We build joint modules for legged robots and sell them through robotics dealers to laboratories and small robot builders. We need a powered rotary joint module for hips and knees, with its motor, gearing, angle sensing and driver in one housing.

1. Torque: 40 N m continuously when bolted to the robot's metal structure in 40 °C air, and 120 N m for 3 s.
2. Speed and supply: 210 rpm unloaded from a 48 V battery, with a rated input of 620 W.
3. Output loads: 4 kN radially at the output face, or 175 N m of bending. The module must survive 50 g landings.
4. Motion: endless rotation, free to be pushed back by the ground when unpowered, with no more than 20 arcmin of free play.
5. Sensing: the output angle must be known within one turn at power-up, without moving the leg.
6. Size: at most 135 mm across and 85 mm long, without the robot's plugs. Mass at most 2.4 kg.
7. Mounting: the robot bolts to twelve M4 threads on a 108 mm circle, and its guards to twelve M3 threads on an 89 mm circle. The limb bolts to six M5 threads on a 54 mm circle, and small attachments to six M4 threads on a 32 mm circle. All four patterns face the same way, and the output must not stand proud of the fixed face.
8. Harness: one XT30 power plug and two latching three-pin Micro-Fit plugs for a chained CAN bus, all entering at the opposite end.
9. Environment: dry indoor use, IP20.
10. Service: a dealer must be able to change the driver electronics with hand tools, leaving the gearing closed.
11. Volume: 1,000 a year. We are a turning, milling and gear-cutting shop. We can't grind tooth flanks, and we have no tooling for castings of this size.

# The design

## What the leg asks of the joint

The limb bolts to the front of the module and so does the robot, so the output load should pass straight from one to the other through the front. The rear then carries only the motor's own loads and its heat.

- 4 kN at the output face acts 11.5 mm ahead of the output bearing's middle and adds 46 N m of tilt.
- Continuous torque is a heat problem. Peak torque is a problem of magnetic shear, tooth strength and joint slip.
- Free movement under ground load rules out high ratios, because rotor inertia is felt at the output times the ratio squared.

## Choosing the layout

| Choice | Taken | Alternative at the brief's limits | Why it loses |
|---|---|---|---|
| Ratio | 9:1, one planetary stage | 6:1 | Half more motor torque: half more of 0.47 kg of iron, copper and magnets adds 0.24 kg, and the longer can and housing add more |
| | | 50:1 strain wave | Multiplies rotor inertia by 2,500 instead of 81 |
| Motor | Outer rotor, air gap at 51.3 mm radius | Inner rotor | With the same 13 mm stator depth it needs the full 135 mm for the same gap radius; stator and housing both grow heavier. Its heat path would be better |
| Gear position | In front of the motor | Inside the stator | Even at 135 mm across, the gears shrink to about module 0.83 and flank pressure rises to 1.4 GPa; they also fill the driver's space |
| Output bearing | One crossed roller, 70 x 86 x 8 | Two thin ball bearings | The spare 12 mm of length allows a spacing of 10 mm: 175 N m / 10 mm = 17.5 kN on each, above their static rating of about 13 kN |

The result is 120 mm over the ribs and 73 mm long.

## Getting 120 N m through small teeth

The sun has 12 teeth, the planets 42 and the ring 96, at module 1: 1 + 96/12 = 9. Three planets fit, with 46.8 mm between centres and 43.4 mm over the tips. Four would be only 38.2 mm apart.

At peak the sun carries 120/9 = 13.3 N m, or about 14 with losses. Each mesh takes 13.3 / 3 / 6 mm = 740 N. Bending in the sun's teeth is about 740 / (13 x 1 x 0.3) = 190 MPa. Flank pressure is about 1.2 GPa at the sun, which needs case hardening, and about 0.4 GPa at the ring. The ring can therefore be broached in pre-hardened 42CrMo4 and left unheated, so it stays round.

Each planet pin carries 120 / 3 / 27 mm = 1.48 kN. A rear carrier plate supports its far end, so bending stays under 1,480 x 14.2 / 4 / 50 = 105 MPa.

Flanks stay unground, so every tooth is thinned by 0.045 mm. The two meshes give 0.09 / 27 = 11.5 arcmin at the output.

The ring gear passes 107 N m to the front plate. That is 2.05 kN at its screw circle, against about 3.3 kN of friction from eleven M3 screws at 2 kN each.

## Motor torque and its heat

The stator has 36 slots, the rotor 40 poles. The stack is 16.8 mm long and 102 mm across. Peak shear in the gap is 14 / 0.0513 / 0.0054 m² = 50 kPa; rated shear is a third of that.

Each phase has four parallel paths of 75 turns. With about 1 T in the gap the phase voltage is 75 x 0.945 x 2 x 0.0168 x 0.0513 = 0.12 V s/rad. An ideal 48 V drive would reach about 240 rpm at the output, so 210 rpm leaves room for driver losses.

Torque is about 2.3 N m per rms ampere at the output, so 40 N m takes 17 A. The warm winding loses 3 x 17² x 0.066 Ω = 57 W. Iron and driver add an estimated 16 W.

An outer rotor surrounds its stator, so heat leaves rearward: through silicone pads and the stack's bore into the hub, along the barrel, through the front plate and into the robot's structure. I estimate 0.6 K/W, or 44 K above that structure.

## Keeping rotor and gears in line

The rotor shaft runs in a 698 bearing in the stator hub and another in the output flange. Hub and front plate fit 113 H6 seats bored in one pass through the barrel. The ring gear's seat and the output bearing's seat are finished in one chucking of the front plate.

Flange, carrier and rear carrier plate are drilled and reamed together, numbered, and replaced only as a set. This lets plain dowels and ground pins fit without play.

Both output-bearing seats are 0.2 mm shorter than the bearing, so the screws always clamp its rings.

## Knowing the angle at power-up

A 40-tooth gear on the rotor drives a 36-tooth idler. The pair repeats after nine rotor turns, which is one output turn. Successive rotor turns differ by 40° at the idler, while its mesh play is only 0.26 / 10.8 rad = 1.4°. Both encoder chips sit on the driver board.

## Materials and processes at 1,000 a year

| Pieces | Material | Process and what it asks of the shape |
|---|---|---|
| Barrel, front plate, stator hub, rear cover | 6061-T6 | Turned, then drilled or milled; the paired fits of barrel and front plate reachable in one chucking |
| Output flange, carrier, rear carrier plate, clamp ring | 7075-T6 | Turned and milled; holes in line for reaming the carrier set together |
| Planets, sun shaft | 16MnCr5 | Turned, hobbed, case hardened; only bores, seats and faces ground |
| Ring gear | 42CrMo4 | Turned, milled, broached right through |
| Rotor can | C45 | Turned, milled, keyway broached, zinc plated |
| Grease shield | 5052-H32 | Spun, drilled |
| Laminations | M270-35A | Stamped, bonded |
| End insulators; thermal pads | PET; silicone | Die cut, flat |
| Magnet comb; sensing and idler gears | PA6-GF30; PBT-GF30 | Moulded in small tools |
| Bearing retainer | Stainless 304 | Laser cut, flat |
| Driver board | FR4 | Six layers, reflowed |

Bearings, pins, shims, magnets, wire, screws, connectors and electronic parts are bought.

## Leads, assembly and a dealer's repair

Three 14 AWG leads pass through slots in the hub to screw terminals. A thermistor has its own plug. No cable crosses the moving joint.

1. Fit rear bearings, pads and wound stator to the hub; lower in the rotor through a guide sleeve; add clip and retainer.
2. Warm the barrel, slide it on and fit the rear radial screws.
3. Build the gearbox in the front plate and grease it. Warm the barrel again, turn the gears into mesh and fit the front radial screws.
4. Bond the front rotor bearing where the shaft places it.
5. Fit sensing gears, board, leads and cover.

For a driver change, a dealer removes the robot's plugs and harness clip, six cover screws, three terminal screws, thermistor plug and four board screws. The encoders then need calibration.

## Check against the brief

| Need | Verdict |
|---|---|
| 40 N m continuous | To be tested; depends on a structure that sheds about 73 W |
| 120 N m for 3 s | To be tested; about 61 A rms, as the iron saturates, loses 740 W and heats 130 g of copper by some 44 K, with a thermistor to cut the current |
| 210 rpm, 48 V, 620 W | To be tested |
| 4 kN or 175 N m | Bearing static safety 13.6 / (4 + 2 x 46 / 78) = 2.6, or 13.6 / (2 x 175 / 78) = 3.0; full joint to be tested |
| 50 g landing | To be tested; the can's spokes see about 53 MPa |
| Endless, free to be pushed back | Endless rotation met; drag to be tested. Rotor inertia is about 0.05 kg m² at the output |
| 20 arcmin | To be tested; 11.5 from the teeth, about 4 more from needle clearance |
| Angle at power-up | Met in principle by the 40:36 pair; reading errors to be tested |
| Size | Met: 120 x 73 mm, against 135 x 85 mm |
| 2.4 kg | Estimated at 1.9 to 2.1 kg; to be weighed |
| Mounting and harness | Met: twelve M4 on 108 mm, twelve M3 on 89 mm, six M5 on 54 mm and six M4 on 32 mm, all facing forward; output flush, one XT30 and two three-pin Micro-Fit sockets at the rear |
| IP20 | To be tested; socket windows are open |
| Driver service | Gearing stays closed and all screws are reached from the rear; bending the short motor leads aside is to be tested |
| 1,000 a year, shop limits | Met: no ground flanks or large castings; cost not worked out |

Weak spots, of which I accept only the last:

- The can's press fit holds an estimated 15 to 17 N m at its loosest, against 14. The key is there to clock it, so whether a can and shaft at their loosest fit hold 14 N m without slipping is to be tested before release.
- Unlimited, a hard push-off would draw 45 A for tenths of a second, above the XT30's 30 A burst rating, and could overheat the plug. The controller must therefore work out the battery current from the phase currents and duty cycles, and cut the torque to hold it to 30 A. This limit isn't in the model yet, which still allows 45 A; at 120 N m it leaves at most (48 x 30 - 740) / 120 = 5.8 rad/s, or 56 rpm. Whether the limit holds is to be measured at the plug in a hard push-off before release.
- Both output loads at once, with 175 N m of bending in all, reduce the bearing's static safety to 1.6.

design.py (build123d, millimetres) builds the pieces and their assembly, and ends with product, the parts list, where each made piece names the folder of its shop programs. Its other words: bodies: what moves as one, the first standing still; joins: how the copies of a body hold; joints: a tree, each at 0 in the pose drawn; couples: gears, screws, belts and cables; cables: drawn only; order: each copy with the way it comes from, and how far; show: about six seconds of the product at work; stands: false if it is held, hung or bolted down; mounted: what a wall, door or bench holds; planet: wheels on a carrier; part_of: the larger machine; in_place: wound, tied or threaded where it sits; yearly: how many are made in a year; spec: the ratings, loads, sizes and flows of such a product; drives: what moves each axis; tools: tool points with their payload; tolerances: datums, sizes and fits that matter, by piece. Part 1 of 2:

FILE: design.py
"""Ring-finned robot joint actuator: 36-slot outer-rotor motor, 9:1 planetary stage, two encoders and driver."""
from math import acos, cos, degrees, pi, radians, sin, tan

from build123d import *


# The coaxial pieces share one frame: z along the axis, the rear face at z = 0, the output face at z = LENGTH.
LENGTH = 73
BODY_D, RIB_D = 118, 120
EDGE, LEAD = 0.3, 0.5  # broken edge, lead-in chamfer
PRESS, BOND = 0.02, 0.12  # on the diameter; a bought part keeps its size, and its seat takes the fit
CLEAR = {2: 2.4, 2.5: 2.9, 3: 3.4}  # clearance holes
PITCH = {2: 0.4, 2.5: 0.45, 3: 0.5, 4: 0.7, 5: 0.8}
CSK_D = {2.5: 5.6, 3: 6.72}  # ISO 10642 heads
SINK = 0.1  # countersunk heads lie this far under the surface

# Front plate
PLATE_T = 7
Z_SEAM = LENGTH - PLATE_T
PLATE_BORE = 72
STATIONS = 12  # pockets, hole pairs, radial screws and ring gear lugs
STEP = 360 / STATIONS
MOUNT_R, MOUNT_M, MOUNT_DEPTH = 54, 4, 6.5
AUX_R, AUX_M, AUX_DEPTH = 44.5, 3, 5
POCKET_R0, POCKET_R1, POCKET_W, POCKET_CORNER, POCKET_DEPTH, POCKET_EDGE = 42, 54.5, 17, 4.5, 5, 0.4
NOTCH_ANGLES, NOTCH_W, NOTCH_R, NOTCH_CORNER = (30, 120, 210), 9, 57, 1.6
SPIGOT_D, SPIGOT_PLAY = 113, 0.02  # plate and hub in the barrel, turned to IT6 and set with thermal paste; they keep the rotor's bearings in line
Z_SKIRT, ENTRY_L, ENTRY_PLAY = 49.5, 3, 0.2  # the spigot's looser end centres the gearbox before the sun meets the planets

# Barrel
RIBS, RIB_PITCH, GROOVE_W = 11, 4.2, 1.5
Z_RIB_FRONT = 57.8
Z_RIB_REAR = Z_RIB_FRONT - RIBS * RIB_PITCH + GROOVE_W
Z_FRONT_SCREWS, Z_REAR_SCREWS = 62, 5
RADIAL_M, RADIAL_L, RADIAL_DEPTH = 3, 8, 6.5
BLACK_SCREW = 8  # the station of the one black screw
BARREL_BORE, LIP_D, RAMP = 113.4, 111.4, 1  # the wall carries the motor's heat to the ribs and the front plate

# Output flange
FLANGE_D = 71
FLANGE_TURN = 7.5
OUT_R, OUT_M = 27, 5
BOSS_R, BOSS_M = 16, 4
FLANGE_DOWEL_D, FLANGE_DOWEL_L = 4, 18
RING_GROOVE_R, RING_GROOVE_BALL, RING_GROOVE_DEPTH = 20.75, 4, 1.2
RECESS_R0, RECESS_R1, RECESS_ANGLE, RECESS_CORNER, RECESS_DEPTH, RECESS_BLEND = 24, 30, 43, 2.2, 2, 1
MOUTH_D = 19.6
Z_SHAFT_END = LENGTH - 7.5
Z_SPLIT, Z_NOSE, NOSE_D = 60, 58, 25  # joint with the carrier
RELIEF_D, RELIEF_DEPTH = 12, 10  # lightening from behind

# Bearings: bore, outside, width
CROSS = (70, 86, 8)  # CRBS 708 V: full set of crossed rollers, one-piece rings, 13.6 kN static
BALL = (8, 19, 6)  # 698
SMALL = (4, 9, 4)  # 684
NEEDLE = (8, 12, 12)  # HK0812
CROSS_INNER_SHOULDER, CROSS_OUTER_SHOULDER, BALL_SHOULDER, SMALL_SHOULDER = 74.5, 81.5, 17, 7.6
Z_CROSS_FRONT = 65.5
CLAMP_GAP = 0.2  # both seats are this much shorter than the output bearing, which is up to 0.12 under size, so the screws always clamp its rings
CROSS_SEAT_D, CROSS_HUB_D = CROSS[1] - PRESS, CROSS[0] - 0.02  # warm aluminium eases the outer fit and tightens the inner one
JOURNAL_D = BALL[0] + 0.005  # k5
Z_CROSS_REAR = Z_CROSS_FRONT - CROSS[2]
Z_LIP = LENGTH - POCKET_DEPTH
Z_FRONT_BALL = Z_SHAFT_END - BALL[2]

# Clamp ring: its bore's rim bears on the bearing's outer ring and its outer rim on a heel in the front plate
CLAMP_T, CLAMP_D, CLAMP_PLAY, HEEL_D = 4, 98.8, 0.2, 96.4
CLAMP_SCREWS, CLAMP_SCREW_R, CLAMP_SCREW_L, CLAMP_THREAD = 16, 45.8, 6, 5.2
CLAMP_CBORE_D, CLAMP_CBORE_DEPTH = 5.3, 2.6  # 0.8 over the screw's head

# Planetary stage, filled with 5 g of lithium-complex EP grease
MODULE, PRESSURE_ANGLE, SHIFT = 1, 20, 0.3
THINNING = 0.045  # each gear: 0.09 a mesh and 11.5 arcmin at the output, since the hardened flanks aren't ground
TOOTH_LEAD = 0.8  # chamfer on the ends of teeth that slide into mesh
SUN_TEETH, PLANET_TEETH, RING_TEETH, PLANETS = 12, 42, 96, 3
RATIO = 1 + RING_TEETH / SUN_TEETH
PIN_R = MODULE * (SUN_TEETH + PLANET_TEETH) / 2
SUN_TIP_D = MODULE * (SUN_TEETH + 2 + 2 * SHIFT)
PLANET_TIP_D = MODULE * (PLANET_TEETH + 2 - 2 * SHIFT)
RING_TIP_D = MODULE * (RING_TEETH - 1.6 - 2 * SHIFT)  # shortened to clear the planets' root fillets
RING_ROOT_D = MODULE * (RING_TEETH + 2.5 - 2 * SHIFT)
FACE_W, END_PLAY = 13, 0.2
SHIM = (8.1, 14, 0.5)  # DIN 988
PLANET_HUB_D, PLANET_RIM_D, PLANET_WEB, PLANET_FILLET = 15.6, 33.4, 2.5, 1
WEB_HOLES, WEB_HOLE_D = 6, 7
Z_CARRIER, Z_CARRIER_FRONT = Z_CROSS_REAR - CLAMP_T, Z_SPLIT - CLAMP_GAP
Z_POST = Z_CARRIER - FACE_W - 2 * SHIM[2] - END_PLAY
Z_PLANET = Z_POST + SHIM[2] + END_PLAY / 2
BACK_T, BACK_BORE = 3.5, 40
Z_BACK = Z_POST - BACK_T
PIN_L, PIN_SEAT_D, NEEDLE_SEAT_D = 24, NEEDLE[0] - PRESS, NEEDLE[1] - PRESS
TIP_ROOM_D, TIP_ROOM_DEPTH = 12, 5  # in the carrier, behind each output thread
CARRIER_D, POST_R0, PLANET_ROOM_R = 71, 22, 22.5
POST_SCREW_R, POST_SCREW_SPREAD, POST_SCREW_L, POST_THREAD = 31.5, 7.5, 30, 7
POST_DOWEL_R, DOWEL_D, POST_DOWEL_L, POST_DOWEL_SEAT = 26, 3, 8, 5
RING_W, RING_RIM_D, RING_D, RING_PLAY = 13.5, 103, 110, 0.02
Z_RING_FRONT = Z_CARRIER - SHIM[2]
Z_RING = Z_RING_FRONT - RING_W
LUG_R, LUG_W, LUG_TURN, LUG_FILLET = 52, 7, 7.5, 3.2
RING_SCREW_L, RING_THREAD, RING_DOWEL_L, RING_DOWEL_SEAT, RING_DOWEL_HOLE = 20, 7, 12, 5, DOWEL_D + 0.03
SHIELD_T, SHIELD_BORE, SHIELD_R, SHIELD_BEND = 0.8, 21, 43.5, 2  # the grease shield; SHIELD_R is where its cone begins
Z_SHIELD = Z_BACK - 1

# Motor
SLOTS, POLES = 36, 40
STATOR_D, STATOR_BORE, YOKE_D, STACK_PLAY = 102, 76, 80.4, 0.08
TOOTH_W, SLOT_OPENING, SHOE_R, SHOE_T = 3.6, 2.2, 49.6, 0.7
LAMINATIONS, LAMINATION_T, INSULATOR_T = 48, 0.35, 0.35
STACK = LAMINATIONS * LAMINATION_T
KEY_LOBE_R, KEY_LOBE_D, KEY_LOBE_TURN = 39.7, 5, 45
COAT_T, COAT_R = 0.15, 50.2  # epoxy in the slots and on both ends of the stack; its bore and the teeth's tips are masked
END_T = COAT_T + INSULATOR_T
WIRE_D, LAYER_TURNS = 0.68, (13, 12)  # 0.63 wire over its enamel; two nested layers fill under 40% of the slot and leave a lane of 0.8 to 2.2 for the flyer's wire
COIL_R1, COIL_END = SHOE_R - 0.2, 1.8
COIL_R0, COIL_H = COIL_R1 - LAYER_TURNS[0] * WIRE_D, STACK + 2 * END_T
AIR_GAP, MAGNET_T, MAGNET_ANGLE = 0.55, 2.2, 7.4
MAGNET_BORE = STATOR_D + 2 * AIR_GAP
CAN_BORE, CAN_D, CAN_T = MAGNET_BORE + 2 * MAGNET_T, 111.4, 2
PAD_T, PAD_SQUEEZE = 1.5, 0.4
Z_FLOOR = 7.5
Z_COIL = Z_FLOOR + PAD_T - PAD_SQUEEZE
Z_STACK = Z_COIL + COIL_END + END_T
Z_STACK_FRONT = Z_STACK + STACK
Z_CAN_RIM, Z_CAN_FLOOR = Z_STACK - 0.5, Z_STACK_FRONT + 3
Z_SUN = Z_POST + END_PLAY
CAN_BOSS_D, SPOKES, SPOKE_W, WINDOW_R0, WINDOW_R1, WINDOW_CORNER = 20, 6, 8, 17, 51.5, 4.2
COMB_D, COMB_H = CAN_BORE - 0.4, Z_CAN_FLOOR - Z_STACK_FRONT
COMB_W, COMB_FINGER_W, COMB_FINGER_H = 2, 1.2, 3
GATE_FLAT = COMB_D / 2 - 0.6  # from the axis; it leaves 0.8 between comb and can for the gate's stub
WINDING_PAD_ANGLE, WINDING_PAD_TURN = 62, 70

# Rotor shaft
SHAFT_D, Z_SUN_FRONT = 10, Z_CARRIER - END_PLAY
CAN_SEAT_D = SHAFT_D + 0.035
KEY = (3, 3, 8)  # DIN 6885 A
KEY_SEAT, KEY_HUB, Z_KEY = 1.8, 1.4, Z_SUN - KEY[2] / 2 - 0.4
CLIP_GROOVE_D, CLIP_D, CLIP_T, CLIP_PLAY = 6, 12, 0.7, 0.05  # DIN 6799
FLAT = 3.3  # from the axis
CENTRE_HOLE_D = 2
CENTRE_HOLE_DEPTH = CENTRE_HOLE_D / 2 / tan(radians(30))

# Stator hub and rear cover
COVER_T, COVER_WEB, COVER_D = 2, 1, LIP_D - 0.2
RIM_BORE, FLOOR_T, HUB_BORE, STACK_SHOULDER_D = 94, 3, 71, 79
Z_SEAT = 20.5  # rear face of the hub's web and of both bearings in it
HUB_POCKET_R0, HUB_POCKET_R1, HUB_RIB_W, HUB_POCKET_CORNER, HUB_POCKET_DEPTH = 13.5, 35.3, 6, 4.2, 6
WEB_RELIEF_R, WEB_RELIEF_D, WEB_RELIEF_ANGLES = 29, 10, (246, 294)
COVER_SCREWS, COVER_SCREW_R, COVER_SCREW_L = 6, 51.7, 6
CLEAT_AT, CLEAT_M = (0, -COVER_SCREW_R), 3  # thread for the clip that holds the robot's harness beside the sockets
RETAINER_T, RETAINER_CORNER = 1, 3
RETAINER_SIDE = [(5, -30), (14.5, -13), (14.5, 14.5)]
RETAINER_SCREW_R, RETAINER_SCREW_L, RETAINER_THREAD = 16, 5, 4.8
SINK_R0, SINK_R1, SINK_EDGE = 13, 22.5, -10  # the cover's boss over the MOSFETs

# Vernier gears: they repeat after nine rotor turns, which is one output turn
SENSE_MODULE, SENSE_TEETH, IDLER_TEETH, SENSE_THINNING, SENSE_W = 0.6, 40, 36, 0.13, 2
SENSE_DEDENDUM = 1.35  # modules
IDLER_AT = (0, -SENSE_MODULE * (SENSE_TEETH + IDLER_TEETH) / 2)
SENSE_MAGNET, SENSE_HUB_D, SENSE_GRIP, SENSE_FILLET = (6, 2.5), 10.4, 2.6, 0.5
IDLER_MAGNET, IDLER_HUB_D = (3, 2), 7  # small and far off, so that it turns the rotor's reading by 0.1 degrees only
IDLER_COLLAR_D, IDLER_CORE_D = 5.4, 1.6
Z_SENSE = 17

# Driver board; each phase has a cell, with u outward and v across
BOARD_D, BOARD_T, BOARD_HOLE = 70, 1.6, 2.7
SPACER_R, SPACER_L, SPACER_AF, SPACER_STUD = 31, 8, 4.5, 6
Z_BOARD_FRONT = Z_SEAT - SPACER_L
Z_BOARD = Z_BOARD_FRONT - BOARD_T
PHASES, QUARTERS = (0, 90, 180), (0, 90, 180, 270)
FET, FET_U, FET_V = (5.15, 5.9, 1), (14.2, 20.2), 4
TERMINAL_U, TERMINAL_W, TERMINAL_H, TERMINAL_HOLE = 28.5, 7, 3, 3.2
TERMINAL_PITCH, POWER_PITCH, LEG_HOLE, LEG_L = 5.87, 5, 1.85, 2.5
CAPACITOR_U, CAPACITOR_V, CAPACITOR = 24.3, 11.7, (10, 12.5)
POWER_AT, POWER_BODY = (0, -28.5), (10.2, 5.2, 10.7)  # XT30UPB-M
BUS_AT, BUS_BODY = [(-11.5, -19.8), (11.5, -19.8)], (9.65, 4.4, 9.9)  # Molex Micro-Fit 3.0, 43650-0315; its latching plug stands 6 out of the rear face
BUS_PINS, BUS_PITCH, BUS_ROW, BUS_HOLE, BUS_LEG_L = 3, 3, 0.3, 1.02, 3.2  # the pin row lies off the body's middle
BUS_PEG_PITCH, BUS_PEG_ROW, BUS_PEG_HOLE, BUS_CATCH, BUS_LATCH = 12, -1.96, 1.27, 1.4, 3.4  # pegs from the pin row; the catch, and the plug's latch over it
BUS_ROW_AT = [(x, y + BUS_ROW) for x, y in BUS_AT]
BUS_PEG_AT = [(x, y + BUS_PEG_ROW) for x, y in BUS_ROW_AT]
SENSOR_AT, SENSOR_BODY, SENSOR_MATED = (11, -27.9), (5.75, 4.25, 4.05), 5.7  # JST BM02B-GHS-TBT
PLUG_ROOM, PLUG_CORNER = 0.8, 1.6
Z_SINK = Z_BOARD - FET[2] - PAD_T + PAD_SQUEEZE
LEAD_D, LEAD_TURN, LUG_T, LUG_L, LUG_BARREL_D = 3, 60, 0.8, 11, 4
SLEEVE_AT, SLEEVE_L, SLEEVE_T = 7, 6, 0.3  # from the terminal; it keeps the lug's barrel off the hub, however the lug turns
LEAD_SLOT, LEAD_SLOT_W, Z_LEAD_SLOT = (8, 23), 6, 9  # along the lead, from its terminal
THERMISTOR_R, THERMISTOR_TURN, THERMISTOR = 45, 300, (4, 1.6, 0.7)

MIN = (Align.CENTER, Align.CENTER, Align.MIN)
MAX = (Align.CENTER, Align.CENTER, Align.MAX)


def polar(r, angle):
    return r * cos(radians(angle)), r * sin(radians(angle))


def turn(point, angle):
    (c, s), (x, y) = polar(1, angle), point
    return c * x - s * y, s * x + c * y


def circle_of(r, count, start=0):
    return [polar(r, start + 360 * k / count) for k in range(count)]


def along_lead(s):
    """The point s along a phase lead from its terminal, in the cell."""
    u, v = polar(s, LEAD_TURN)
    return TERMINAL_U + u, v


MOUNT_AT, AUX_AT = circle_of(MOUNT_R, STATIONS), circle_of(AUX_R, STATIONS)
PIN_AT = circle_of(PIN_R, PLANETS)
POST_ANGLES = [360 * (k + 0.5) / PLANETS for k in range(PLANETS)]
POST_SCREW_AT = [polar(POST_SCREW_R, a + side * POST_SCREW_SPREAD) for a in POST_ANGLES for side in (-1, 1)]
POST_DOWEL_AT = [polar(POST_DOWEL_R, a) for a in POST_ANGLES]
FLANGE_DOWEL_AT = circle_of(BOSS_R, 6, 30)
BOSS_HOLE_AT = circle_of(BOSS_R, 6)
OUT_HOLE_AT = circle_of(OUT_R, 6, 30)
LUG_AT = circle_of(LUG_R, STATIONS, LUG_TURN)
RING_DOWEL_AT, RING_SCREW_AT = LUG_AT[:1], LUG_AT[1:]
CLAMP_SCREW_AT = circle_of(CLAMP_SCREW_R, CLAMP_SCREWS, LUG_TURN / 2)
RADIAL_ANGLES = [STEP * (k + 0.5) for k in range(STATIONS)]
SPACER_AT = circle_of(SPACER_R, 4, 45)
COVER_SCREW_AT = circle_of(COVER_SCREW_R, COVER_SCREWS)
RETAINER_SCREWS = circle_of(RETAINER_SCREW_R, 4, 45)
WEB_HOLE_AT = circle_of((PLANET_HUB_D + PLANET_RIM_D) / 4, WEB_HOLES)
WEB_RELIEF_AT = [polar(WEB_RELIEF_R, a) for a in WEB_RELIEF_ANGLES]
TERMINAL_AT = [polar(TERMINAL_U, a) for a in PHASES]
GROOVE_Z = [Z_RIB_FRONT - RIB_PITCH * k for k in range(1, RIBS)]  # the rear flank of each groove


def chamfered(points):
    """Corners (r, z), where (r, z, c) stands for one with a chamfer c."""
    out = []
    for k, (r, z, *c) in enumerate(points):
        here = Vector(r, z)
        for other in (points[k - 1], points[(k + 1) % len(points)]) if c else ():
            end = here + (Vector(*other[:2]) - here).normalized() * c[0]
            out.append((round(end.X, 4), round(end.Y, 4)))
        out += [] if c else [(r, z)]
    return out


def section(points):
    """The half section of a turned piece, ready to revolve."""
    with BuildSketch(Plane.XZ) as sketch:
        with BuildLine():
            Polyline(*chamfered(points), close=True)
        make_face()
    return sketch.sketch


def radial(angle, r, z):
    """A place on a round face, with z pointing outward."""
    return Rot(0, 0, angle) * Pos(r, 0, z) * Rot(0, 90, 0)


def from_rear(points, z):
    return [Pos(x, y, z) * Rot(180, 0, 0) for x, y in points]


def from_front(points, z):
    return [Pos(x, y, z) for x, y in points]


def tap_drill_depth(m, depth):
    return depth + 2 * PITCH[m]


def tapped(m, depth):
    """A blind thread down from z = 0, with its chamfer, and the tap drill's hole and point."""
    core, drilled = (m - PITCH[m]) / 2, tap_drill_depth(m, depth)
    with BuildPart() as hole:
        revolve(section([(0, EDGE), (m / 2 + 0.1 + EDGE, EDGE), (m / 2, -0.1), (m / 2, -depth), (core, -depth), (core, -drilled), (0, -drilled - 0.6 * core)]), Axis.Z)
    return hole.part


def dowelled(d, depth):
    """A blind reamed hole down from z = 0."""
    with BuildPart() as hole:
        revolve(section([(0, 0), (d / 2 + 0.2, 0), (d / 2, -0.2), (d / 2, -depth), (d / 2 - 0.1, -depth), (d / 2 - 0.1, -depth - 0.6), (0, -depth - 0.6 - 0.6 * (d / 2 - 0.1))]), Axis.Z)
    return hole.part


def flank(module, teeth, shift, thinning, root_d, tip_d, count=6):
    """One involute flank from root to tip: (radius, angle from the tooth's middle)."""
    alpha = radians(PRESSURE_ANGLE)
    base = module * teeth / 2 * cos(alpha)
    half = (pi / 2 + 2 * shift * tan(alpha) - thinning / module) / teeth + tan(alpha) - alpha
    first, last = (tan(acos(base / max(d / 2, base))) for d in (root_d, tip_d))
    rolls = [(first**1.5 + (last**1.5 - first**1.5) * k / (count - 1)) ** (2 / 3) for k in range(count)]
    return [(r := base * (1 + t * t) ** 0.5, degrees(half - t + acos(base / r))) for t in rolls]


def gear(module, teeth, shift, thinning, root_d=None, tip_d=None):
    """A spur gear's outline, with a tooth on +x."""
    root_d = root_d or module * (teeth - 2.5 + 2 * shift)
    tip_d = tip_d or module * (teeth + 2 + 2 * shift)
    side, pitch = flank(module, teeth, shift, thinning, root_d, tip_d), 360 / teeth
    (foot_r, foot), (_, top) = side[0], side[-1]
    with BuildSketch() as sketch:
        with BuildLine():
            for a in (pitch * k for k in range(teeth)):
                for way in (-1, 1):
                    Spline(*[polar(r, a + way * t) for r, t in side])
                    if foot_r > root_d / 2 + 0.001:
                        Line(polar(root_d / 2, a + way * foot), polar(foot_r, a + way * foot))
                ThreePointArc(*[polar(tip_d / 2, a + t) for t in (-top, 0, top)])
                ThreePointArc(*[polar(root_d / 2, a + t) for t in (foot, pitch / 2, pitch - foot)])
        make_face()
    return sketch.sketch


def sector(r0, r1, angle, corner, rib=0):
    """Part of a ring about +x, less half a rib on each side, with round corners."""
    with BuildSketch() as sketch:
        Circle(r1)
        Circle(r0, mode=Mode.SUBTRACT)
        apex = rib / 2 / sin(radians(angle / 2))
        x, y = polar(3 * r1, angle / 2)
        Polygon((apex, 0), (apex + x, -y), (apex + x, y), align=None, mode=Mode.INTERSECT)
        fillet(sketch.vertices(), corner)
    return sketch.sketch


# Half sections of the turned pieces: (radius, z) or (radius, z, chamfer)
SPIGOT_R, ENTRY_R = (SPIGOT_D - SPIGOT_PLAY) / 2, (SPIGOT_D - ENTRY_PLAY) / 2
BARREL_OUTSIDE = [(BODY_D / 2, 0, EDGE), (BODY_D / 2, Z_RIB_REAR), (RIB_D / 2, Z_RIB_REAR, EDGE), (RIB_D / 2, Z_RIB_FRONT, EDGE), (BODY_D / 2, Z_RIB_FRONT), (BODY_D / 2, Z_SEAM, 0.2)]
BARREL_INSIDE = [(SPIGOT_D / 2, Z_SEAM, LEAD), (SPIGOT_D / 2, Z_SKIRT), (BARREL_BORE / 2, Z_SKIRT - RAMP), (BARREL_BORE / 2, Z_FLOOR + RAMP),
                 (SPIGOT_D / 2, Z_FLOOR), (SPIGOT_D / 2, COVER_T), (LIP_D / 2, COVER_T), (LIP_D / 2, 0, EDGE)]
PLATE_OUTSIDE = [(ENTRY_R, Z_SKIRT, LEAD), (ENTRY_R, Z_SKIRT + ENTRY_L), (SPIGOT_R, Z_SKIRT + ENTRY_L + LEAD), (SPIGOT_R, Z_SEAM), (BODY_D / 2, Z_SEAM, 0.2), (BODY_D / 2, LENGTH, EDGE)]
PLATE_INSIDE = [(PLATE_BORE / 2, LENGTH, 0.2), (PLATE_BORE / 2, Z_LIP), (CROSS_OUTER_SHOULDER / 2, Z_LIP), (CROSS_OUTER_SHOULDER / 2, Z_CROSS_FRONT), (CROSS_SEAT_D / 2, Z_CROSS_FRONT),
                (CROSS_SEAT_D / 2, Z_CROSS_REAR + CLAMP_GAP, LEAD), (HEEL_D / 2 - LEAD, Z_CROSS_REAR + CLAMP_GAP), (HEEL_D / 2, Z_CROSS_REAR), ((CLAMP_D + CLAMP_PLAY) / 2, Z_CROSS_REAR),
                ((CLAMP_D + CLAMP_PLAY) / 2, Z_RING_FRONT, EDGE), (RING_D / 2, Z_RING_FRONT), (RING_D / 2, Z_SKIRT, EDGE)]
CLAMP_OUTSIDE = [(CLAMP_D / 2, Z_CARRIER, EDGE), (CLAMP_D / 2, Z_CROSS_REAR, EDGE)]
CLAMP_INSIDE = [(CROSS_OUTER_SHOULDER / 2, Z_CROSS_REAR, EDGE), (CROSS_OUTER_SHOULDER / 2, Z_CARRIER, EDGE)]
FLANGE_OUTSIDE = [(NOSE_D / 2, Z_NOSE, LEAD), (NOSE_D / 2, Z_SPLIT), (CROSS_HUB_D / 2, Z_SPLIT, LEAD), (CROSS_HUB_D / 2, Z_CROSS_FRONT), (CROSS_INNER_SHOULDER / 2, Z_CROSS_FRONT),
                  (CROSS_INNER_SHOULDER / 2, Z_LIP - 0.5), (FLANGE_D / 2, Z_LIP - 0.5), (FLANGE_D / 2, LENGTH, EDGE)]
FLANGE_INSIDE = [(MOUTH_D / 2, LENGTH, EDGE), (MOUTH_D / 2, Z_SHAFT_END + LEAD), (BALL[1] / 2, Z_SHAFT_END), (BALL[1] / 2, Z_NOSE, EDGE)]
CARRIER_OUTSIDE = [(CARRIER_D / 2, Z_POST, EDGE), (CARRIER_D / 2, Z_CARRIER), (CROSS_INNER_SHOULDER / 2, Z_CARRIER), (CROSS_INNER_SHOULDER / 2, Z_CROSS_REAR), (CROSS_HUB_D / 2, Z_CROSS_REAR),
                   (CROSS_HUB_D / 2, Z_CARRIER_FRONT, LEAD)]
CARRIER_INSIDE = [(NOSE_D / 2 + 0.1, Z_CARRIER_FRONT, EDGE), (NOSE_D / 2 + 0.1, Z_CARRIER), (POST_R0, Z_CARRIER), (POST_R0, Z_POST)]
BACK_OUTSIDE = [(CARRIER_D / 2, Z_BACK, EDGE), (CARRIER_D / 2, Z_POST, EDGE)]
BACK_INSIDE = [(BACK_BORE / 2, Z_POST, EDGE), (BACK_BORE / 2, Z_BACK, EDGE)]
RING_OUTSIDE = [((RING_D - RING_PLAY) / 2, Z_RING, EDGE), ((RING_D - RING_PLAY) / 2, Z_RING_FRONT, LEAD)]
RING_INSIDE = [(RING_TIP_D / 2 - 0.1, Z_RING_FRONT), (RING_TIP_D / 2 - 0.1, Z_RING, TOOTH_LEAD)]  # before broaching
PLANET_BLANK = [(0, 0), (PLANET_TIP_D / 2 + 0.1, 0, TOOTH_LEAD), (PLANET_TIP_D / 2 + 0.1, FACE_W, TOOTH_LEAD), (0, FACE_W)]
SUN_BLANK = [(0, Z_SUN), (SUN_TIP_D / 2 + 0.1, Z_SUN), (SUN_TIP_D / 2 + 0.1, Z_SUN_FRONT, 2 * TOOTH_LEAD), (0, Z_SUN_FRONT)]
SHIELD_INSIDE = [(SHIELD_BORE / 2, Z_SHIELD), (SHIELD_R, Z_SHIELD), (SHIELD_R + Z_RING - Z_SHIELD, Z_RING), (RING_D / 2, Z_RING)]
CAN_OUTSIDE = [(CAN_D / 2, Z_CAN_RIM, EDGE), (CAN_D / 2, Z_CAN_FLOOR + CAN_T, LEAD), (CAN_BOSS_D / 2, Z_CAN_FLOOR + CAN_T), (CAN_BOSS_D / 2, Z_SUN, LEAD)]
CAN_INSIDE = [(SHAFT_D / 2, Z_SUN, LEAD), (SHAFT_D / 2, Z_CAN_FLOOR), (CAN_BORE / 2, Z_CAN_FLOOR), (CAN_BORE / 2, Z_CAN_RIM, EDGE)]
HUB_OUTSIDE = [(SPIGOT_R, COVER_T, LEAD), (SPIGOT_R, Z_FLOOR, EDGE), (STACK_SHOULDER_D / 2, Z_FLOOR), (STACK_SHOULDER_D / 2, Z_STACK - END_T),
               ((STATOR_BORE - STACK_PLAY) / 2, Z_STACK - END_T), ((STATOR_BORE - STACK_PLAY) / 2, Z_STACK_FRONT, LEAD)]
HUB_INSIDE = [(BALL_SHOULDER / 2, Z_STACK_FRONT), (BALL_SHOULDER / 2, Z_SEAT + BALL[2]), (BALL[1] / 2, Z_SEAT + BALL[2]), (BALL[1] / 2, Z_SEAT, EDGE),
              (HUB_BORE / 2, Z_SEAT), (HUB_BORE / 2, Z_FLOOR - FLOOR_T, LEAD), (RIM_BORE / 2, Z_FLOOR - FLOOR_T), (RIM_BORE / 2, COVER_T, EDGE)]
COVER_SECTION = [(0, 0), (COVER_D / 2, 0, EDGE), (COVER_D / 2, COVER_T, EDGE), (RIM_BORE / 2, COVER_T), (RIM_BORE / 2, COVER_WEB), (SINK_R1, COVER_WEB), (SINK_R1, Z_SINK), (SINK_R0, Z_SINK), (SINK_R0, COVER_WEB), (0, COVER_WEB)]
SHAFT_REAR = [(JOURNAL_D / 2, Z_SENSE, EDGE), (JOURNAL_D / 2, Z_SEAT + BALL[2]), (CAN_SEAT_D / 2, Z_SEAT + BALL[2], EDGE), (CAN_SEAT_D / 2, Z_SUN)]
SHAFT_FRONT = [(SHAFT_D / 2, Z_SUN_FRONT), (SHAFT_D / 2, Z_FRONT_BALL), (JOURNAL_D / 2, Z_FRONT_BALL), (JOURNAL_D / 2, Z_SHAFT_END, EDGE)]


def make_barrel():
    with BuildPart() as barrel:
        revolve(section(BARREL_OUTSIDE + BARREL_INSIDE), Axis.Z)
        for z in GROOVE_Z:
            top, floor, far = RIB_D / 2, BODY_D / 2, z + GROOVE_W
            revolve(section([(floor, z), (top - EDGE, z), (top + EDGE, z - 2 * EDGE), (top + EDGE, far + 2 * EDGE), (top - EDGE, far), (floor, far)]), Axis.Z, mode=Mode.SUBTRACT)
        with Locations(*[radial(a, BODY_D / 2 + EDGE, z) for a in RADIAL_ANGLES for z in (Z_FRONT_SCREWS, Z_REAR_SCREWS)]):
            CounterSinkHole(CLEAR[RADIAL_M] / 2, CSK_D[RADIAL_M] / 2 + SINK + EDGE, 4, 90)
    return barrel.part


def plate_pocket():
    with BuildSketch() as sketch:
        Circle(POCKET_R1)
        with Locations((POCKET_R0, 0)):
            Rectangle(POCKET_R1, POCKET_W, align=(Align.MIN, Align.CENTER), mode=Mode.INTERSECT)
        fillet(sketch.vertices(), POCKET_CORNER)
    return sketch.sketch


def plate_notch():
    with BuildSketch() as sketch:
        with Locations((NOTCH_R, 0)):
            RectangleRounded(NOTCH_W, NOTCH_W, NOTCH_CORNER, align=(Align.MIN, Align.CENTER))
    return sketch.sketch


def make_front_plate():
    pocket, notch = plate_pocket(), plate_notch()
    holes = [(from_front(MOUNT_AT, LENGTH), tapped(MOUNT_M, MOUNT_DEPTH)),
             (from_front(AUX_AT, LENGTH), tapped(AUX_M, AUX_DEPTH)),
             ([radial(a, SPIGOT_R, Z_FRONT_SCREWS) for a in RADIAL_ANGLES], tapped(RADIAL_M, RADIAL_DEPTH)),
             (from_rear(CLAMP_SCREW_AT, Z_CROSS_REAR + CLAMP_GAP), tapped(2.5, CLAMP_THREAD)),
             (from_rear(RING_SCREW_AT, Z_RING_FRONT), tapped(3, RING_THREAD)),
             (from_rear(RING_DOWEL_AT, Z_RING_FRONT), dowelled(DOWEL_D - PRESS, RING_DOWEL_SEAT))]
    with BuildPart() as plate:
        revolve(section(PLATE_OUTSIDE + PLATE_INSIDE), Axis.Z)
        with BuildSketch(Plane.XY.offset(LENGTH)):
            with PolarLocations(0, STATIONS, STEP / 2):
                add(pocket)
        extrude(amount=-POCKET_DEPTH, mode=Mode.SUBTRACT)
        chamfer(plate.edges(Select.LAST).group_by(Axis.Z)[-1], POCKET_EDGE)
        with BuildSketch(Plane.XY.offset(LENGTH)):
            with Locations(*[Rot(0, 0, a) for a in NOTCH_ANGLES]):
                add(notch)
        extrude(amount=-PLATE_T, mode=Mode.SUBTRACT)
        for places, hole in holes:
            with Locations(*places):
                add(hole, mode=Mode.SUBTRACT)
    return plate.part


def flange_recess():
    return sector(RECESS_R0, RECESS_R1, RECESS_ANGLE, RECESS_CORNER)


def make_output_flange():
    recess, thread_hole = flange_recess(), tapped(3, POST_THREAD)
    with BuildPart() as flange:
        revolve(section(FLANGE_OUTSIDE + FLANGE_INSIDE), Axis.Z)
        with Locations((0, 0, LENGTH + RING_GROOVE_BALL / 2 - RING_GROOVE_DEPTH)):
            Torus(RING_GROOVE_R, RING_GROOVE_BALL / 2, mode=Mode.SUBTRACT)
        with BuildSketch(Plane.XY.offset(LENGTH)):
            with PolarLocations(0, PLANETS, POST_ANGLES[0]):
                add(recess)
        extrude(amount=-RECESS_DEPTH, mode=Mode.SUBTRACT)
        floors, *_, rims = flange.edges(Select.LAST).group_by(Axis.Z)
        fillet(floors, RECESS_BLEND)
        chamfer(rims, EDGE)
        for points, d in ((OUT_HOLE_AT, OUT_M), (BOSS_HOLE_AT, BOSS_M), (FLANGE_DOWEL_AT, FLANGE_DOWEL_D - PRESS)):
            with Locations(*from_front(points, LENGTH)):
                CounterSinkHole(d / 2, d / 2 + 0.2, LENGTH - Z_NOSE, 90)
        with Locations(*from_rear(POST_SCREW_AT, Z_SPLIT)):  # carrier screws
            add(thread_hole, mode=Mode.SUBTRACT)
        with Locations(*from_rear(PIN_AT, Z_SPLIT)):
            Hole(RELIEF_D / 2, RELIEF_DEPTH)
    return flange.part


def make_carrier():
    dowel_hole = dowelled(DOWEL_D - PRESS, POST_DOWEL_SEAT)
    with BuildPart() as carrier:
        revolve(section(CARRIER_OUTSIDE + CARRIER_INSIDE), Axis.Z)
        with Locations(*from_front(PIN_AT, Z_CARRIER)):
            Cylinder(PLANET_ROOM_R, Z_CARRIER - Z_POST, align=MAX, mode=Mode.SUBTRACT)
        with Locations(*from_rear(PIN_AT, Z_CARRIER)):
            CounterSinkHole(PIN_SEAT_D / 2, PIN_SEAT_D / 2 + 0.2, None, 90)
        with Locations(*from_front(FLANGE_DOWEL_AT, Z_CARRIER_FRONT)):
            CounterSinkHole(FLANGE_DOWEL_D / 2, FLANGE_DOWEL_D / 2 + 0.2, None, 90)
        with Locations(*from_front(POST_SCREW_AT, Z_CARRIER_FRONT)):
            Hole(CLEAR[3] / 2)
        with Locations(*from_front(OUT_HOLE_AT, Z_CARRIER_FRONT)):
            Hole(TIP_ROOM_D / 2, TIP_ROOM_DEPTH)
        with Locations(*from_rear(POST_DOWEL_AT, Z_POST)):
            add(dowel_hole, mode=Mode.SUBTRACT)
    return carrier.part


def make_rear_carrier_plate():
    with BuildPart() as plate:
        revolve(section(BACK_OUTSIDE + BACK_INSIDE), Axis.Z)
        for points, d in ((PIN_AT, PIN_SEAT_D), (POST_DOWEL_AT, DOWEL_D)):
            with Locations(*from_front(points, Z_POST)):
                CounterSinkHole(d / 2, d / 2 + 0.2, BACK_T, 90)
        with Locations(*from_rear(POST_SCREW_AT, Z_BACK)):
            CounterSinkHole(CLEAR[3] / 2, CSK_D[3] / 2 + SINK, BACK_T, 90)
    return plate.part


def make_clamp_ring():
    with BuildPart() as ring:
        revolve(section(CLAMP_OUTSIDE + CLAMP_INSIDE), Axis.Z)
        with Locations(*from_rear(CLAMP_SCREW_AT, Z_CARRIER)):
            CounterBoreHole(CLEAR[2.5] / 2, CLAMP_CBORE_D / 2, CLAMP_CBORE_DEPTH, CLAMP_T)
    return ring.part


def make_grease_shield():  # shuts the gears off from the motor, down to a narrow gap round the rotor's boss
    with BuildPart() as shield:
        with BuildSketch(Plane.XZ):
            with BuildLine():
                FilletPolyline(*SHIELD_INSIDE, radius=SHIELD_BEND)
                offset(amount=SHIELD_T, side=Side.RIGHT)
            make_face()
        revolve(axis=Axis.Z)
        with Locations(*from_front(RING_SCREW_AT, Z_RING)):
            Hole(CLEAR[3] / 2)
    return shield.part


def ring_scallop():
    """What is cut away between two lugs of the ring gear, about +x."""
    return sector(RING_RIM_D / 2, RING_D / 2 + 8, STEP, LUG_FILLET, LUG_W)


def make_ring_gear():
    scallop = ring_scallop()
    with BuildPart() as ring:
        revolve(section(RING_OUTSIDE + RING_INSIDE), Axis.Z)
        with BuildSketch(Plane.XY.offset(Z_RING)):
            add(gear(MODULE, RING_TEETH, -SHIFT, -THINNING, RING_TIP_D, RING_ROOT_D))
            with PolarLocations(0, STATIONS, LUG_TURN + STEP / 2):
                add(scallop)
        extrude(amount=RING_W, mode=Mode.SUBTRACT)
        with Locations(*from_front(RING_SCREW_AT, Z_RING_FRONT)):
            Hole(CLEAR[3] / 2)
        with Locations(*from_front(RING_DOWEL_AT, Z_RING_FRONT)):
            CounterSinkHole(RING_DOWEL_HOLE / 2, DOWEL_D / 2 + EDGE, None, 90)
    return ring.part


def make_planet():
    depth = (FACE_W - PLANET_WEB) / 2
    with BuildPart() as planet:
        extrude(gear(MODULE, PLANET_TEETH, -SHIFT, THINNING), amount=FACE_W)
        revolve(section(PLANET_BLANK), Axis.Z, mode=Mode.INTERSECT)
        with BuildSketch(Plane.XZ):
            with Locations(*[((PLANET_HUB_D + PLANET_RIM_D) / 4, z) for z in (0, FACE_W)]):
                RectangleRounded((PLANET_RIM_D - PLANET_HUB_D) / 2, 2 * depth, PLANET_FILLET)
        revolve(axis=Axis.Z, mode=Mode.SUBTRACT)
        with Locations(*WEB_HOLE_AT):
            Hole(WEB_HOLE_D / 2)
        with Locations(Pos(0, 0, FACE_W), Rot(180, 0, 0)):
            CounterSinkHole(NEEDLE_SEAT_D / 2, NEEDLE_SEAT_D / 2 + EDGE, FACE_W, 90)
    return planet.part


def shaft_keyseat():
    with BuildSketch() as sketch:
        SlotOverall(KEY[2], KEY[0])
    return sketch.sketch


def make_sun_shaft():
    with BuildPart() as shaft:
        with BuildSketch(Plane.XY.offset(Z_SUN)):  # the sun
            add(gear(MODULE, SUN_TEETH, SHIFT, THINNING))
        extrude(amount=Z_SUN_FRONT - Z_SUN)
        revolve(section(SUN_BLANK), Axis.Z, mode=Mode.INTERSECT)
        revolve(section([(0, Z_SENSE), *SHAFT_REAR, (SHAFT_D / 2, Z_SUN), *SHAFT_FRONT, (CENTRE_HOLE_D / 2, Z_SHAFT_END), (0, Z_SHAFT_END - CENTRE_HOLE_DEPTH)]), Axis.Z)
        with BuildSketch(Plane.XY.offset(Z_SEAT)):  # E-clip groove
            Circle(SHAFT_D / 2)
            Circle(CLIP_GROOVE_D / 2, mode=Mode.SUBTRACT)
        extrude(amount=-CLIP_T - CLIP_PLAY, mode=Mode.SUBTRACT)
        with BuildSketch(Plane(origin=(SHAFT_D / 2 - KEY_SEAT, 0, Z_KEY), x_dir=(0, 0, 1), z_dir=(1, 0, 0))):
            add(shaft_keyseat())
        extrude(amount=KEY[1], mode=Mode.SUBTRACT)
        with Locations((FLAT, 0, Z_SEAT - CLIP_T)):  # flat for the sensing gear
            Box(SHAFT_D, SHAFT_D, SHAFT_D, align=(Align.MIN, Align.CENTER, Align.MAX), mode=Mode.SUBTRACT)
    return shaft.part


def can_window():
    return sector(WINDOW_R0, WINDOW_R1, 360 / SPOKES, WINDOW_CORNER, SPOKE_W)


def make_rotor_can():
    window = can_window()
    with BuildPart() as can:
        revolve(section(CAN_OUTSIDE + CAN_INSIDE), Axis.Z)
        with BuildSketch(Plane.XY.offset(Z_CAN_FLOOR)):
            with PolarLocations(0, SPOKES, 180 / SPOKES):
                add(window)
            Rectangle(SHAFT_D / 2 + KEY_HUB, KEY[0], align=(Align.MIN, Align.CENTER))
        extrude(amount=Z_SUN - Z_CAN_FLOOR, mode=Mode.SUBTRACT)
    return can.part


def make_magnet_comb():  # the magnets stand on its ring, between its fingers
    with BuildPart() as comb:
        with BuildSketch():
            Circle(COMB_D / 2)
            Circle(COMB_D / 2 - COMB_W, mode=Mode.SUBTRACT)
        extrude(amount=COMB_H)
        with BuildSketch():
            with PolarLocations((COMB_D - COMB_W) / 2, POLES, 180 / POLES):
                Rectangle(COMB_W - 0.4, COMB_FINGER_W)
        extrude(amount=-COMB_FINGER_H)
        chamfer(comb.edges().group_by(Axis.Z)[-1].sort_by(SortBy.RADIUS)[-1], LEAD)
        with Locations((GATE_FLAT, 0)):
            Box(COMB_W, COMB_D, 2 * (COMB_H + COMB_FINGER_H), align=(Align.MIN, Align.CENTER, Align.CENTER), mode=Mode.SUBTRACT)
    return comb.part


def stator_slot():
    """One slot's corners, from the mouth on one side round to the other, about +x."""
    half, root = 180 / SLOTS, YOKE_D / 2
    side = [(STATOR_D / 2 + 1, SLOT_OPENING / 2), (STATOR_D / 2 - SHOE_T, SLOT_OPENING / 2), turn((SHOE_R, -TOOTH_W / 2), half), turn((root, -TOOTH_W / 2), half)]
    return side + [(x, -y) for x, y in reversed(side)]


def lamination_bore():
    with BuildSketch() as sketch:
        Circle(STATOR_BORE / 2)
        with Locations(polar(KEY_LOBE_R, KEY_LOBE_TURN)):
            Circle(KEY_LOBE_D / 2 - 0.05, mode=Mode.SUBTRACT)
    return sketch.sketch


def lamination_rim():
    with BuildSketch() as sketch:
        Circle(STATOR_D / 2)
        with PolarLocations(0, SLOTS, 180 / SLOTS):
            Polygon(*stator_slot(), align=None, mode=Mode.SUBTRACT)
    return sketch.sketch


def make_lamination():
    with BuildPart() as lamination:
        extrude(lamination_rim(), amount=LAMINATION_T)
        extrude(lamination_bore(), amount=LAMINATION_T, mode=Mode.SUBTRACT)
    return lamination.part


def insulator_outline():
    with BuildSketch() as sketch:
        Circle(YOKE_D / 2 + 0.1)
        with PolarLocations(SHOE_R, SLOTS):
            Rectangle(SHOE_R - STATOR_BORE / 2, TOOTH_W, align=(Align.MAX, Align.CENTER))
        Circle(STATOR_BORE / 2 + 0.05, mode=Mode.SUBTRACT)
    return sketch.sketch


def make_end_insulator():
    with BuildPart() as insulator:
        extrude(insulator_outline(), amount=INSULATOR_T)
    return insulator.part


def make_stack_coat():  # fused onto the hot stack in a fluid bed; with the end insulators it keeps all wire off the steel
    with BuildSketch() as opening:
        Polygon(*stator_slot(), align=None)
        offset(amount=-COAT_T, kind=Kind.INTERSECTION)
    with BuildPart() as coat:
        with BuildSketch(Plane.XY.offset(-COAT_T)):
            Circle(COAT_R)
            Circle(STATOR_BORE / 2 + 0.05, mode=Mode.SUBTRACT)
            with PolarLocations(0, SLOTS, 180 / SLOTS):
                add(opening.sketch, mode=Mode.SUBTRACT)
        extrude(amount=STACK + 2 * COAT_T)
        extrude(lamination_rim(), amount=STACK, mode=Mode.SUBTRACT)
    return coat.part


def winding_pad_outline():
    return sector(COIL_R0, COIL_R1 + 0.5, WINDING_PAD_ANGLE, 1)


def make_winding_pad():
    with BuildPart() as pad:
        extrude(winding_pad_outline(), amount=PAD_T)
    return pad.part


def board_pad_outline():
    with BuildSketch() as sketch:
        Circle(SINK_R1)
        with Locations((0, SINK_EDGE + 2)):
            Rectangle(3 * SINK_R1, 2 * SINK_R1, align=(Align.CENTER, Align.MAX), mode=Mode.SUBTRACT)
        Circle(SINK_R0, mode=Mode.SUBTRACT)
        fillet(sketch.vertices().group_by(Axis.Y)[0], 1)
    return sketch.sketch


def make_board_pad():
    with BuildPart() as pad:
        extrude(board_pad_outline(), amount=PAD_T)
    return pad.part


def hub_pocket():
    return sector(HUB_POCKET_R0, HUB_POCKET_R1, 90, HUB_POCKET_CORNER, HUB_RIB_W)


def lead_slot():
    with BuildSketch() as sketch:
        with Locations(along_lead(sum(LEAD_SLOT) / 2)):
            SlotCenterToCenter(LEAD_SLOT[1] - LEAD_SLOT[0], LEAD_SLOT_W, rotation=LEAD_TURN)
    return sketch.sketch


def make_stator_hub():
    pocket, slot, thread_hole, radial_hole = hub_pocket(), lead_slot(), tapped(2, RETAINER_THREAD), tapped(RADIAL_M, RADIAL_DEPTH)
    with BuildPart() as hub:
        revolve(section(HUB_OUTSIDE + HUB_INSIDE), Axis.Z)
        with BuildSketch(Plane.XY.offset(Z_SEAT)):  # room for the capacitors
            with Locations(*[Rot(0, 0, a) for a in PHASES]):
                add(pocket)
        extrude(amount=HUB_POCKET_DEPTH, mode=Mode.SUBTRACT)
        with BuildSketch(Plane.XY.offset(COVER_T)):  # three phase leads and the thermistor's
            with PolarLocations(0, len(QUARTERS)):
                add(slot)
        extrude(amount=Z_LEAD_SLOT - COVER_T, mode=Mode.SUBTRACT)
        with Locations((*polar(KEY_LOBE_R, KEY_LOBE_TURN), Z_STACK - END_T)):  # keys the stack
            Cylinder(KEY_LOBE_D / 2, LENGTH, align=MIN, mode=Mode.SUBTRACT)
        with Locations(*from_rear([IDLER_AT], Z_SEAT)):
            CounterBoreHole(SMALL_SHOULDER / 2, SMALL[1] / 2, SMALL[2], SMALL[2] + 1)
        with Locations(*from_rear(RETAINER_SCREWS, Z_SEAT)):
            add(thread_hole, mode=Mode.SUBTRACT)
        with Locations(*from_rear(WEB_RELIEF_AT, Z_SEAT)):
            Cylinder(WEB_RELIEF_D / 2, HUB_POCKET_DEPTH, align=MAX, mode=Mode.SUBTRACT)
        with Locations(*from_rear(SPACER_AT, Z_SEAT)):
            Cylinder(2.5 / 2, Z_STACK_FRONT - Z_SEAT, align=MAX, mode=Mode.SUBTRACT)
        with Locations(*from_rear(COVER_SCREW_AT, COVER_T)):
            Cylinder(2.5 / 2, Z_FLOOR - COVER_T, align=MAX, mode=Mode.SUBTRACT)
        with Locations(*from_rear([CLEAT_AT], COVER_T)):
            Cylinder(CLEAT_M / 2, Z_FLOOR - COVER_T, align=MAX, mode=Mode.SUBTRACT)
        with Locations(*[radial(a, SPIGOT_R, Z_REAR_SCREWS) for a in RADIAL_ANGLES]):
            add(radial_hole, mode=Mode.SUBTRACT)
    return hub.part


def retainer_outline():
    with BuildSketch() as sketch:
        Polygon(*RETAINER_SIDE, *[(-x, y) for x, y in RETAINER_SIDE[::-1]], align=None)
        fillet(sketch.vertices(), RETAINER_CORNER)
        Circle(BALL_SHOULDER / 2, mode=Mode.SUBTRACT)
        with Locations(IDLER_AT):
            Circle(SMALL_SHOULDER / 2, mode=Mode.SUBTRACT)
        with Locations(*RETAINER_SCREWS):
            Circle(CLEAR[2] / 2, mode=Mode.SUBTRACT)
    return sketch.sketch


def make_bearing_retainer():  # holds the outer rings of the rotor's and the idler's bearing
    with BuildPart() as retainer:
        extrude(retainer_outline(), amount=RETAINER_T)
    return retainer.part


def vernier_outline(teeth):
    return gear(SENSE_MODULE, teeth, 0, SENSE_THINNING, SENSE_MODULE * (teeth - 2 * SENSE_DEDENDUM))


def make_sensing_gear():  # caps the shaft's rear end and centres the magnet that is bonded to it
    with BuildPart() as wheel:
        extrude(vernier_outline(SENSE_TEETH), amount=SENSE_W)
        with Locations((0, 0, -SENSE_MAGNET[1])):
            Cylinder(SENSE_HUB_D / 2, SENSE_MAGNET[1] + SENSE_GRIP, align=MIN)
        with BuildSketch():
            Circle((BALL[0] + BOND) / 2)
            with Locations((FLAT + BOND / 2, 0)):
                Rectangle(BALL[0], BALL[0], align=(Align.MIN, Align.CENTER), mode=Mode.SUBTRACT)
        extrude(amount=SENSE_GRIP, mode=Mode.SUBTRACT)
        Hole((SENSE_MAGNET[0] + BOND) / 2)
        fillet([e for e in wheel.edges().filter_by(GeomType.CIRCLE) if abs(e.radius - SENSE_HUB_D / 2) < 0.01 and 0 <= round(e.center().Z, 2) <= SENSE_W], SENSE_FILLET)
    return wheel.part


def make_idler_gear():
    collar, stub = Z_SEAT - Z_SENSE, (SMALL[0] - BOND) / 2
    seat, floor, nose = (IDLER_MAGNET[0] + BOND) / 2, IDLER_MAGNET[1] - SENSE_MAGNET[1], -SENSE_MAGNET[1]
    with BuildPart() as wheel:
        extrude(vernier_outline(IDLER_TEETH), amount=SENSE_W)
        revolve(section([(0, floor), (seat, floor), (seat, nose, EDGE), (IDLER_HUB_D / 2, nose), (IDLER_HUB_D / 2, SENSE_W), (IDLER_COLLAR_D / 2, SENSE_W),
                         (IDLER_COLLAR_D / 2, collar), (stub, collar), (stub, collar + SMALL[2], EDGE), (0, collar + SMALL[2])]), Axis.Z)
        Hole(IDLER_CORE_D / 2)
        fillet([e for e in wheel.edges().filter_by(GeomType.CIRCLE) if (round(2 * e.radius, 2), round(e.center().Z, 2)) in ((IDLER_HUB_D, 0), (IDLER_COLLAR_D, SENSE_W))], SENSE_FILLET)
    return wheel.part


def make_driver_board():
    with BuildPart() as board:
        Cylinder(BOARD_D / 2, BOARD_T, align=MIN)
        for points, d in ((SPACER_AT, BOARD_HOLE), (TERMINAL_AT, TERMINAL_HOLE)):
            with Locations(*points):
                Hole(d / 2)
        with Locations(*TERMINAL_AT), GridLocations(TERMINAL_PITCH, TERMINAL_PITCH, 2, 2):
            Hole(LEG_HOLE / 2)
        with Locations(POWER_AT), GridLocations(POWER_PITCH, 0, 2, 1):
            Hole(LEG_HOLE / 2)
        with Locations(*BUS_ROW_AT), GridLocations(BUS_PITCH, 0, BUS_PINS, 1):
            Hole(BUS_HOLE / 2)
        with Locations(*BUS_PEG_AT), GridLocations(BUS_PEG_PITCH, 0, 2, 1):
            Hole(BUS_PEG_HOLE / 2)
    return board.part

def plug_window(body, latch=0):
    """Round a socket's body, with room for the plug's latch on +y."""
    with BuildSketch() as sketch:
        with Locations((0, latch / 2)):
            RectangleRounded(body[0] + 2 * PLUG_ROOM, body[1] + latch + 2 * PLUG_ROOM, PLUG_CORNER)
    return sketch.sketch


def make_rear_cover():
    windows = [([POWER_AT], plug_window(POWER_BODY)), (BUS_AT, plug_window(BUS_BODY, BUS_LATCH))]
    with BuildPart() as cover:
        revolve(section(COVER_SECTION), Axis.Z)
        with Locations((0, SINK_EDGE, COVER_WEB)):  # the boss is open toward the sockets
            Box(2 * SINK_R1, SINK_R1 + SINK_EDGE + 1, Z_SINK, align=(Align.CENTER, Align.MAX, Align.MIN), mode=Mode.SUBTRACT)
        with BuildSketch():
            for points, window in windows:
                with Locations(*points):
                    add(window)
        extrude(amount=COVER_T, mode=Mode.SUBTRACT)
        with Locations(*from_rear(COVER_SCREW_AT, 0)):
            CounterSinkHole(CLEAR[2.5] / 2, CSK_D[2.5] / 2 + SINK, COVER_T, 90)
        with Locations(CLEAT_AT):
            Hole(CLEAR[CLEAT_M] / 2)
    return cover.part


# Bought parts
def make_screw(d, length, head, socket, depth):
    """A socket screw; head is its half section, from the shank to the axis."""
    with BuildPart() as screw:
        revolve(section([(0, -length), (d / 2, -length, d / 10), *head]), Axis.Z)
        with BuildSketch(Plane.XY.offset(head[-1][1])):
            RegularPolygon(socket / 2, 6, major_radius=False)
        extrude(amount=-depth, mode=Mode.SUBTRACT)
    return screw.part


def make_countersunk_screw(d, length):  # ISO 10642
    return make_screw(d, length, [(d / 2, (d - CSK_D[d]) / 2), (CSK_D[d] / 2, 0), (0, 0)], {2.5: 1.5, 3: 2}[d], 0.44 * d)


def make_cap_screw(d, length):  # ISO 4762
    head, socket = {2: (3.8, 1.5), 2.5: (4.5, 2), 3: (5.5, 2.5)}[d]
    return make_screw(d, length, [(d / 2, 0), (head / 2, 0), (head / 2, d, d / 10), (0, d)], socket, 0.55 * d)


def make_tube(bore, outside, width, edge=0):
    """Dowel pins, shims and disc magnets."""
    rim = [(outside / 2, z, edge) if edge else (outside / 2, z) for z in (0, width)]
    with BuildPart() as tube:
        revolve(section([(bore / 2, 0), *rim, (bore / 2, width)]), Axis.Z)
    return tube.part


def make_inner_ring(size, land):
    bore, _, width = size
    with BuildPart() as ring:
        revolve(section([(bore / 2, 0, EDGE), (land / 2, 0), (land / 2, width), (bore / 2, width, EDGE)]), Axis.Z)
    return ring.part


def make_outer_ring(size, land, shoulder):
    """With its rolling elements and both shields or seals, which lie a little under its faces."""
    _, outside, width = size
    lip = land / 2 + 0.1
    with BuildPart() as ring:
        revolve(section([(lip, EDGE), (shoulder / 2, EDGE), (shoulder / 2, 0), (outside / 2, 0, EDGE), (outside / 2, width, EDGE), (shoulder / 2, width), (shoulder / 2, width - EDGE), (lip, width - EDGE)]), Axis.Z)
    return ring.part


def make_needle_bearing():
    bore, outside, width = NEEDLE
    with BuildPart() as bearing:
        revolve(section([(bore / 2 + LEAD, 0), (outside / 2, 0, LEAD), (outside / 2, width, LEAD), (bore / 2 + LEAD, width), (bore / 2 + LEAD, width - 1), (bore / 2 + 0.015, width - 1), (bore / 2 + 0.015, 1), (bore / 2 + LEAD, 1)]), Axis.Z)
    return bearing.part


def make_key():
    with BuildPart() as key:
        extrude(shaft_keyseat(), amount=KEY[1])
    return key.part


def make_clip():
    with BuildPart() as clip:
        with BuildSketch():
            Circle(CLIP_D / 2)
            Circle(CLIP_GROOVE_D / 2, mode=Mode.SUBTRACT)
            Polygon((0, -2.63), (4, -2.63), (6, -4), (6, 4), (4, 2.63), (0, 2.63), align=None, mode=Mode.SUBTRACT)
        extrude(amount=CLIP_T)
    return clip.part


def make_magnet():
    with BuildPart() as magnet:
        revolve(section([(MAGNET_BORE / 2, 0), (CAN_BORE / 2 - 0.02, 0), (CAN_BORE / 2 - 0.02, STACK), (MAGNET_BORE / 2, STACK)]), Axis.Z, MAGNET_ANGLE)
    return magnet.part


def make_coil():
    """Two layers of wire round the coated tooth on +x."""
    core = TOOTH_W + 2 * COAT_T
    with BuildPart() as coil:
        for layer, turns in enumerate(LAYER_TURNS):
            with BuildSketch(Plane.YZ.offset(COIL_R1)):
                RectangleRounded(core + 2 * WIRE_D * (1 + layer * cos(radians(30))), COIL_H + 2 * COIL_END, COIL_END)
            extrude(amount=-turns * WIRE_D)
        Box(STATOR_D, core, COIL_H, mode=Mode.SUBTRACT)
    return coil.part


def make_thermistor():
    with BuildPart() as bead:
        Box(*THERMISTOR, align=MAX)
        fillet(bead.edges().filter_by(Axis.Z), 0.5)
    return bead.part


def make_spacer():
    with BuildPart() as spacer:
        with BuildSketch():
            RegularPolygon(SPACER_AF / 2, 6, major_radius=False)
        extrude(amount=SPACER_L)
        Cylinder(2.5 / 2, SPACER_L + SPACER_STUD, align=MIN)
        Cylinder(2.5 / 2, SPACER_STUD, align=MIN, mode=Mode.SUBTRACT)
    return spacer.part


def make_chip(size):
    with BuildPart() as chip:
        Box(*size, align=MIN)
    return chip.part


def make_capacitor():
    d, height = CAPACITOR
    with BuildPart() as capacitor:
        Box(d + EDGE, d + EDGE, 1.5, align=MIN)
        revolve(section([(0, 0), (d / 2, 0), (d / 2, height, LEAD), (0, height)]), Axis.Z)
    return capacitor.part


def make_terminal():
    with BuildPart() as terminal:
        Box(TERMINAL_W, TERMINAL_W, TERMINAL_H, align=MIN)
        Hole(3 / 2)
        with GridLocations(TERMINAL_PITCH, TERMINAL_PITCH, 2, 2):
            Box(1.1, 1.1, LEG_L, align=MAX)
    return terminal.part


def make_lug():
    with BuildPart() as lug:
        with BuildSketch():
            Circle(3)
            Rectangle(LUG_L - 4, LUG_BARREL_D - 1, align=(Align.MIN, Align.CENTER))
            Circle(TERMINAL_HOLE / 2, mode=Mode.SUBTRACT)
        extrude(amount=LUG_T)
        with BuildSketch(Plane.YZ.offset(LUG_L)):
            with Locations((0, LUG_BARREL_D / 2)):
                Circle(LUG_BARREL_D / 2)
        extrude(amount=-5)
    return lug.part


def make_lug_sleeve():
    with BuildPart() as sleeve:
        with BuildSketch(Plane.YZ.offset(SLEEVE_AT)):
            with Locations((0, LUG_BARREL_D / 2)):
                Circle(LUG_BARREL_D / 2 + SLEEVE_T)
                Circle((LUG_BARREL_D - PRESS) / 2, mode=Mode.SUBTRACT)
        extrude(amount=SLEEVE_L)
    return sleeve.part


def make_power_socket():
    w, t, h = POWER_BODY
    with BuildPart() as socket:
        for wall, z, mode in ((0, 0, Mode.ADD), (0.6, 4, Mode.SUBTRACT)):
            with BuildSketch(Plane.XY.offset(z)) as outline:
                Rectangle(w - 2 * wall, t - 2 * wall)
                fillet(outline.vertices().group_by(Axis.X)[-1], t / 2 - wall - 0.3)  # the round end keys the plug; it is the minus pole, over the board's ground pad
            extrude(amount=h - z, mode=mode)
        with GridLocations(POWER_PITCH, 0, 2, 1):
            Cylinder(1, h - 1, align=MIN)
            Cylinder(0.8, LEG_L, align=MAX)
    return socket.part
